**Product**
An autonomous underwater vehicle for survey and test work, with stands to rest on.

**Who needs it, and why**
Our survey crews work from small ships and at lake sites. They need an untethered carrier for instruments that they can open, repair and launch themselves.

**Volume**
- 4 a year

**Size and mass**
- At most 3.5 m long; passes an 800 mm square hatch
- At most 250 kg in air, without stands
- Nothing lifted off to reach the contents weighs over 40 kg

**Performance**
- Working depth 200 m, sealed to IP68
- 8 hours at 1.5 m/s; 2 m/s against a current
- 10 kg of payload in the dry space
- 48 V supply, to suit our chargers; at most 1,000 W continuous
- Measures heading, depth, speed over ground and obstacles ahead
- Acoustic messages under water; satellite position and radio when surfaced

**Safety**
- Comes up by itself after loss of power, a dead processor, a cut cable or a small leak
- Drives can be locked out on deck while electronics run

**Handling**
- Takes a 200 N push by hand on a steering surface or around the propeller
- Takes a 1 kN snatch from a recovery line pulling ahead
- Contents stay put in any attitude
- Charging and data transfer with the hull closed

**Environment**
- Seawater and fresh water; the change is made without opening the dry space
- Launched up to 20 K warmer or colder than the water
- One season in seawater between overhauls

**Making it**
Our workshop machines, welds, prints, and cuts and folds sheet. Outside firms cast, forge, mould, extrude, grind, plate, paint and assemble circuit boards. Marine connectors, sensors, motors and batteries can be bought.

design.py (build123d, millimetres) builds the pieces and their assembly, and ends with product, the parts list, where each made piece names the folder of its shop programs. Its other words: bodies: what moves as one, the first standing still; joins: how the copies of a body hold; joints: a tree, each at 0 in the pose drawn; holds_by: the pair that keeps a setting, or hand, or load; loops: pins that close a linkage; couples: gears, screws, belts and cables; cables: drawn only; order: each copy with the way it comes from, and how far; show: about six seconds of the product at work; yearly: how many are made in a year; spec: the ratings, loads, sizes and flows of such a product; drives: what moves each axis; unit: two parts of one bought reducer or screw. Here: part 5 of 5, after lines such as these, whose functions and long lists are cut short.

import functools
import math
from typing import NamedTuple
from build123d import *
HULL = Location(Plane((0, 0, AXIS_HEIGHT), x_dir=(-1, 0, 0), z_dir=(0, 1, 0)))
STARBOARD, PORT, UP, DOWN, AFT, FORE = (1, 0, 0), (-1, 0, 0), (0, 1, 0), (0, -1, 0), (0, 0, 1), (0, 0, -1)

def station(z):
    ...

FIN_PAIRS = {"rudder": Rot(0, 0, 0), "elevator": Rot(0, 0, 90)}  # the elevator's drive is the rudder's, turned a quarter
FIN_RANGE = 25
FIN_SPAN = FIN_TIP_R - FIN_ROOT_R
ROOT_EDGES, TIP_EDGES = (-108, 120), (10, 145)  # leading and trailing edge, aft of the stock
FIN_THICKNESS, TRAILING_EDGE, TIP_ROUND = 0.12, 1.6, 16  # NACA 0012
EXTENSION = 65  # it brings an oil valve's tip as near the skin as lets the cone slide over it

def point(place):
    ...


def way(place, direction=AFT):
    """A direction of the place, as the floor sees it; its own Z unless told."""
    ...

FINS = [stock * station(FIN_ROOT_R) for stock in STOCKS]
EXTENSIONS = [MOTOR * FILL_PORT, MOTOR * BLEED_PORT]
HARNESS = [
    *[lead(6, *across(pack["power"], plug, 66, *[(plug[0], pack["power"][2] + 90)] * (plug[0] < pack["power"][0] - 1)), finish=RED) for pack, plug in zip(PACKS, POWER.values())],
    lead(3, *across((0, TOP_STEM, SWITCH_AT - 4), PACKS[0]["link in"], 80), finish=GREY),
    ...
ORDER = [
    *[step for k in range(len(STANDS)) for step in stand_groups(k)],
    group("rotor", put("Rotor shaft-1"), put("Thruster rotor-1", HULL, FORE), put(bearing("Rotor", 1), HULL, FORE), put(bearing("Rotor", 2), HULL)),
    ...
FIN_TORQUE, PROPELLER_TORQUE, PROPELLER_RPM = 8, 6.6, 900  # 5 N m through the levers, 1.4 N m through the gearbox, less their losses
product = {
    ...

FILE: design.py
    # Supply rails
    #   48 V, 25 A: four battery modules, each fused at 25 A, to J1-J4 of the power board. J5 (25 A) feeds the contactor and the thruster
    #     driver, and J6 (7.5 A) the converter. J7 (15 A) charges from the service socket through an ideal diode, so the socket's pins are dead.
    #   24 V, 10 A: the converter feeds the computer stack and the backup battery; the trunk takes it on to the sensor hub.
    #   24 V, 5 A: the backup battery keeps itself charged, and feeds J1 of the control board, the strobe and the locator, for 12 hours once the 48 V fails.
    #   24 V, 1 A: a fuse of the control board feeds the magnet, the main switch and the contactor's coil, so a short in their leads spares strobe and locator.
    #   5 V, 1 A: the control board's own regulator, for its processor, watchdog and leak probes; it never leaves the hull. The pinger has a cell of its own.
    #   5 V, 0.1 A, twice: each encoder has a step-down regulator of its own, behind its fin's fuse.
    # Drives
    #   Thruster, 17 A, limited to 25 A: three phases on the power connector's 50 A contacts, the Hall sensors on its small ones, then a penetrator.
    #   Rudder and elevator, 1.4 A each, limited to 1.8 A: H-bridges of the control board, each fused at 2.5 A, J2 and J3, on 5 A contacts.
    #     The same cables carry the encoders, whose signals reach the processor through a resistor and a clamp.
    # Main switch and stop circuit
    #   Off: the output switches of the battery modules and of the backup battery are open. The vehicle is stored so, sealed, its weight on the deck pin.
    #   Safe: two poles close those switches, and the magnet (J5, 0.33 A) takes the weight. The vehicle is charged, loaded and hoisted so.
    #     The third pole (J6) is open, and all drives are cut.
    #   Run: J6 feeds the contactor's coil (J4) and both H-bridges' enable. The deck pin is drawn at launch.
    #   Magnet and contactor are held by current, through a watchdog that the processor must pulse and that a wet probe (four on J7) stops.
    #   A leak, a dead processor, a blown fuse, a cut cable or flat batteries drop the weight and stop the thruster with no help from software;
    #   the processor does so on silence from the computer, or on excess depth. Lying level, a probe is wet before 0.7 l are aboard, and
    #   before 2 l at any heel up to 20 degrees; reserve and drop weight lift 6.5 kg.
    #   Contactor (J4), magnet (J5), main switch (J6) and probes (J7) each have a plug of another series, so that no two can be swapped.
    # Signals
    #   RS-485 joins computer (J8), control board and thruster driver (J9); a second line reads charge and temperature of each battery module.
    #   Inertial unit, Doppler log, sonar and depth sensor plug into the sensor hub; the transducer and the aerial's 2.4 GHz lead into the modem.
    #   The aerial's satellite and GPS lead plugs into the locator, which gives the computer its fixes. Ethernet runs from the service socket to the computer.
    "cables": HARNESS,
    "order": ORDER,
    "show": [
        {"move": {"propeller": 360}, "seconds": 1.2, "steady": True},
        {"move": {"propeller": 720, "elevator": FIN_RANGE}, "seconds": 1.2, "steady": True},
        {"move": {"propeller": 1080, "elevator": -FIN_RANGE, "rudder": FIN_RANGE}, "seconds": 1.2, "steady": True},
        {"move": {"propeller": 1440, "elevator": 0, "rudder": -FIN_RANGE}, "seconds": 1.2, "steady": True},
        {"move": {"propeller": 1800, "rudder": 0}, "seconds": 1.2, "steady": True},
    ],
    "spec": {
        "grams": 225000 + 22000,
        "volts": 48,
        "watts": 1000,
        "ip": 68,
        "flows": [{"of": "oil", "bar": 0.3, "in": point(EXTENSIONS[0] * station(EXTENSION / 2)), "out": point(EXTENSIONS[1] * station(EXTENSION / 2))}],  # filling the thruster
        "loads": [
            {"joint": "propeller", "newton_metres": PROPELLER_TORQUE},
            {"on": "Propeller-1", "newtons": 230, "way": way(HULL, FORE)},  # thrust at a standstill
            {"on": "Fin-1", "newtons": 200, "way": way(HULL, STARBOARD), "at": point(FINS[0] * Pos(TIP_EDGES[1] / 2, 0, FIN_SPAN - TIP_ROUND))},  # a hand's push
            {"on": "Guard ring-1", "newtons": 200, "way": way(HULL, UP)},
            {"on": "Eye bolt-1", "newtons": 1000, "way": way(HULL, FORE)},  # a tow line's snatch
            *[{"joint": name, "newton_metres": FIN_TORQUE} for name in FIN_PAIRS],
        ],
    },
}
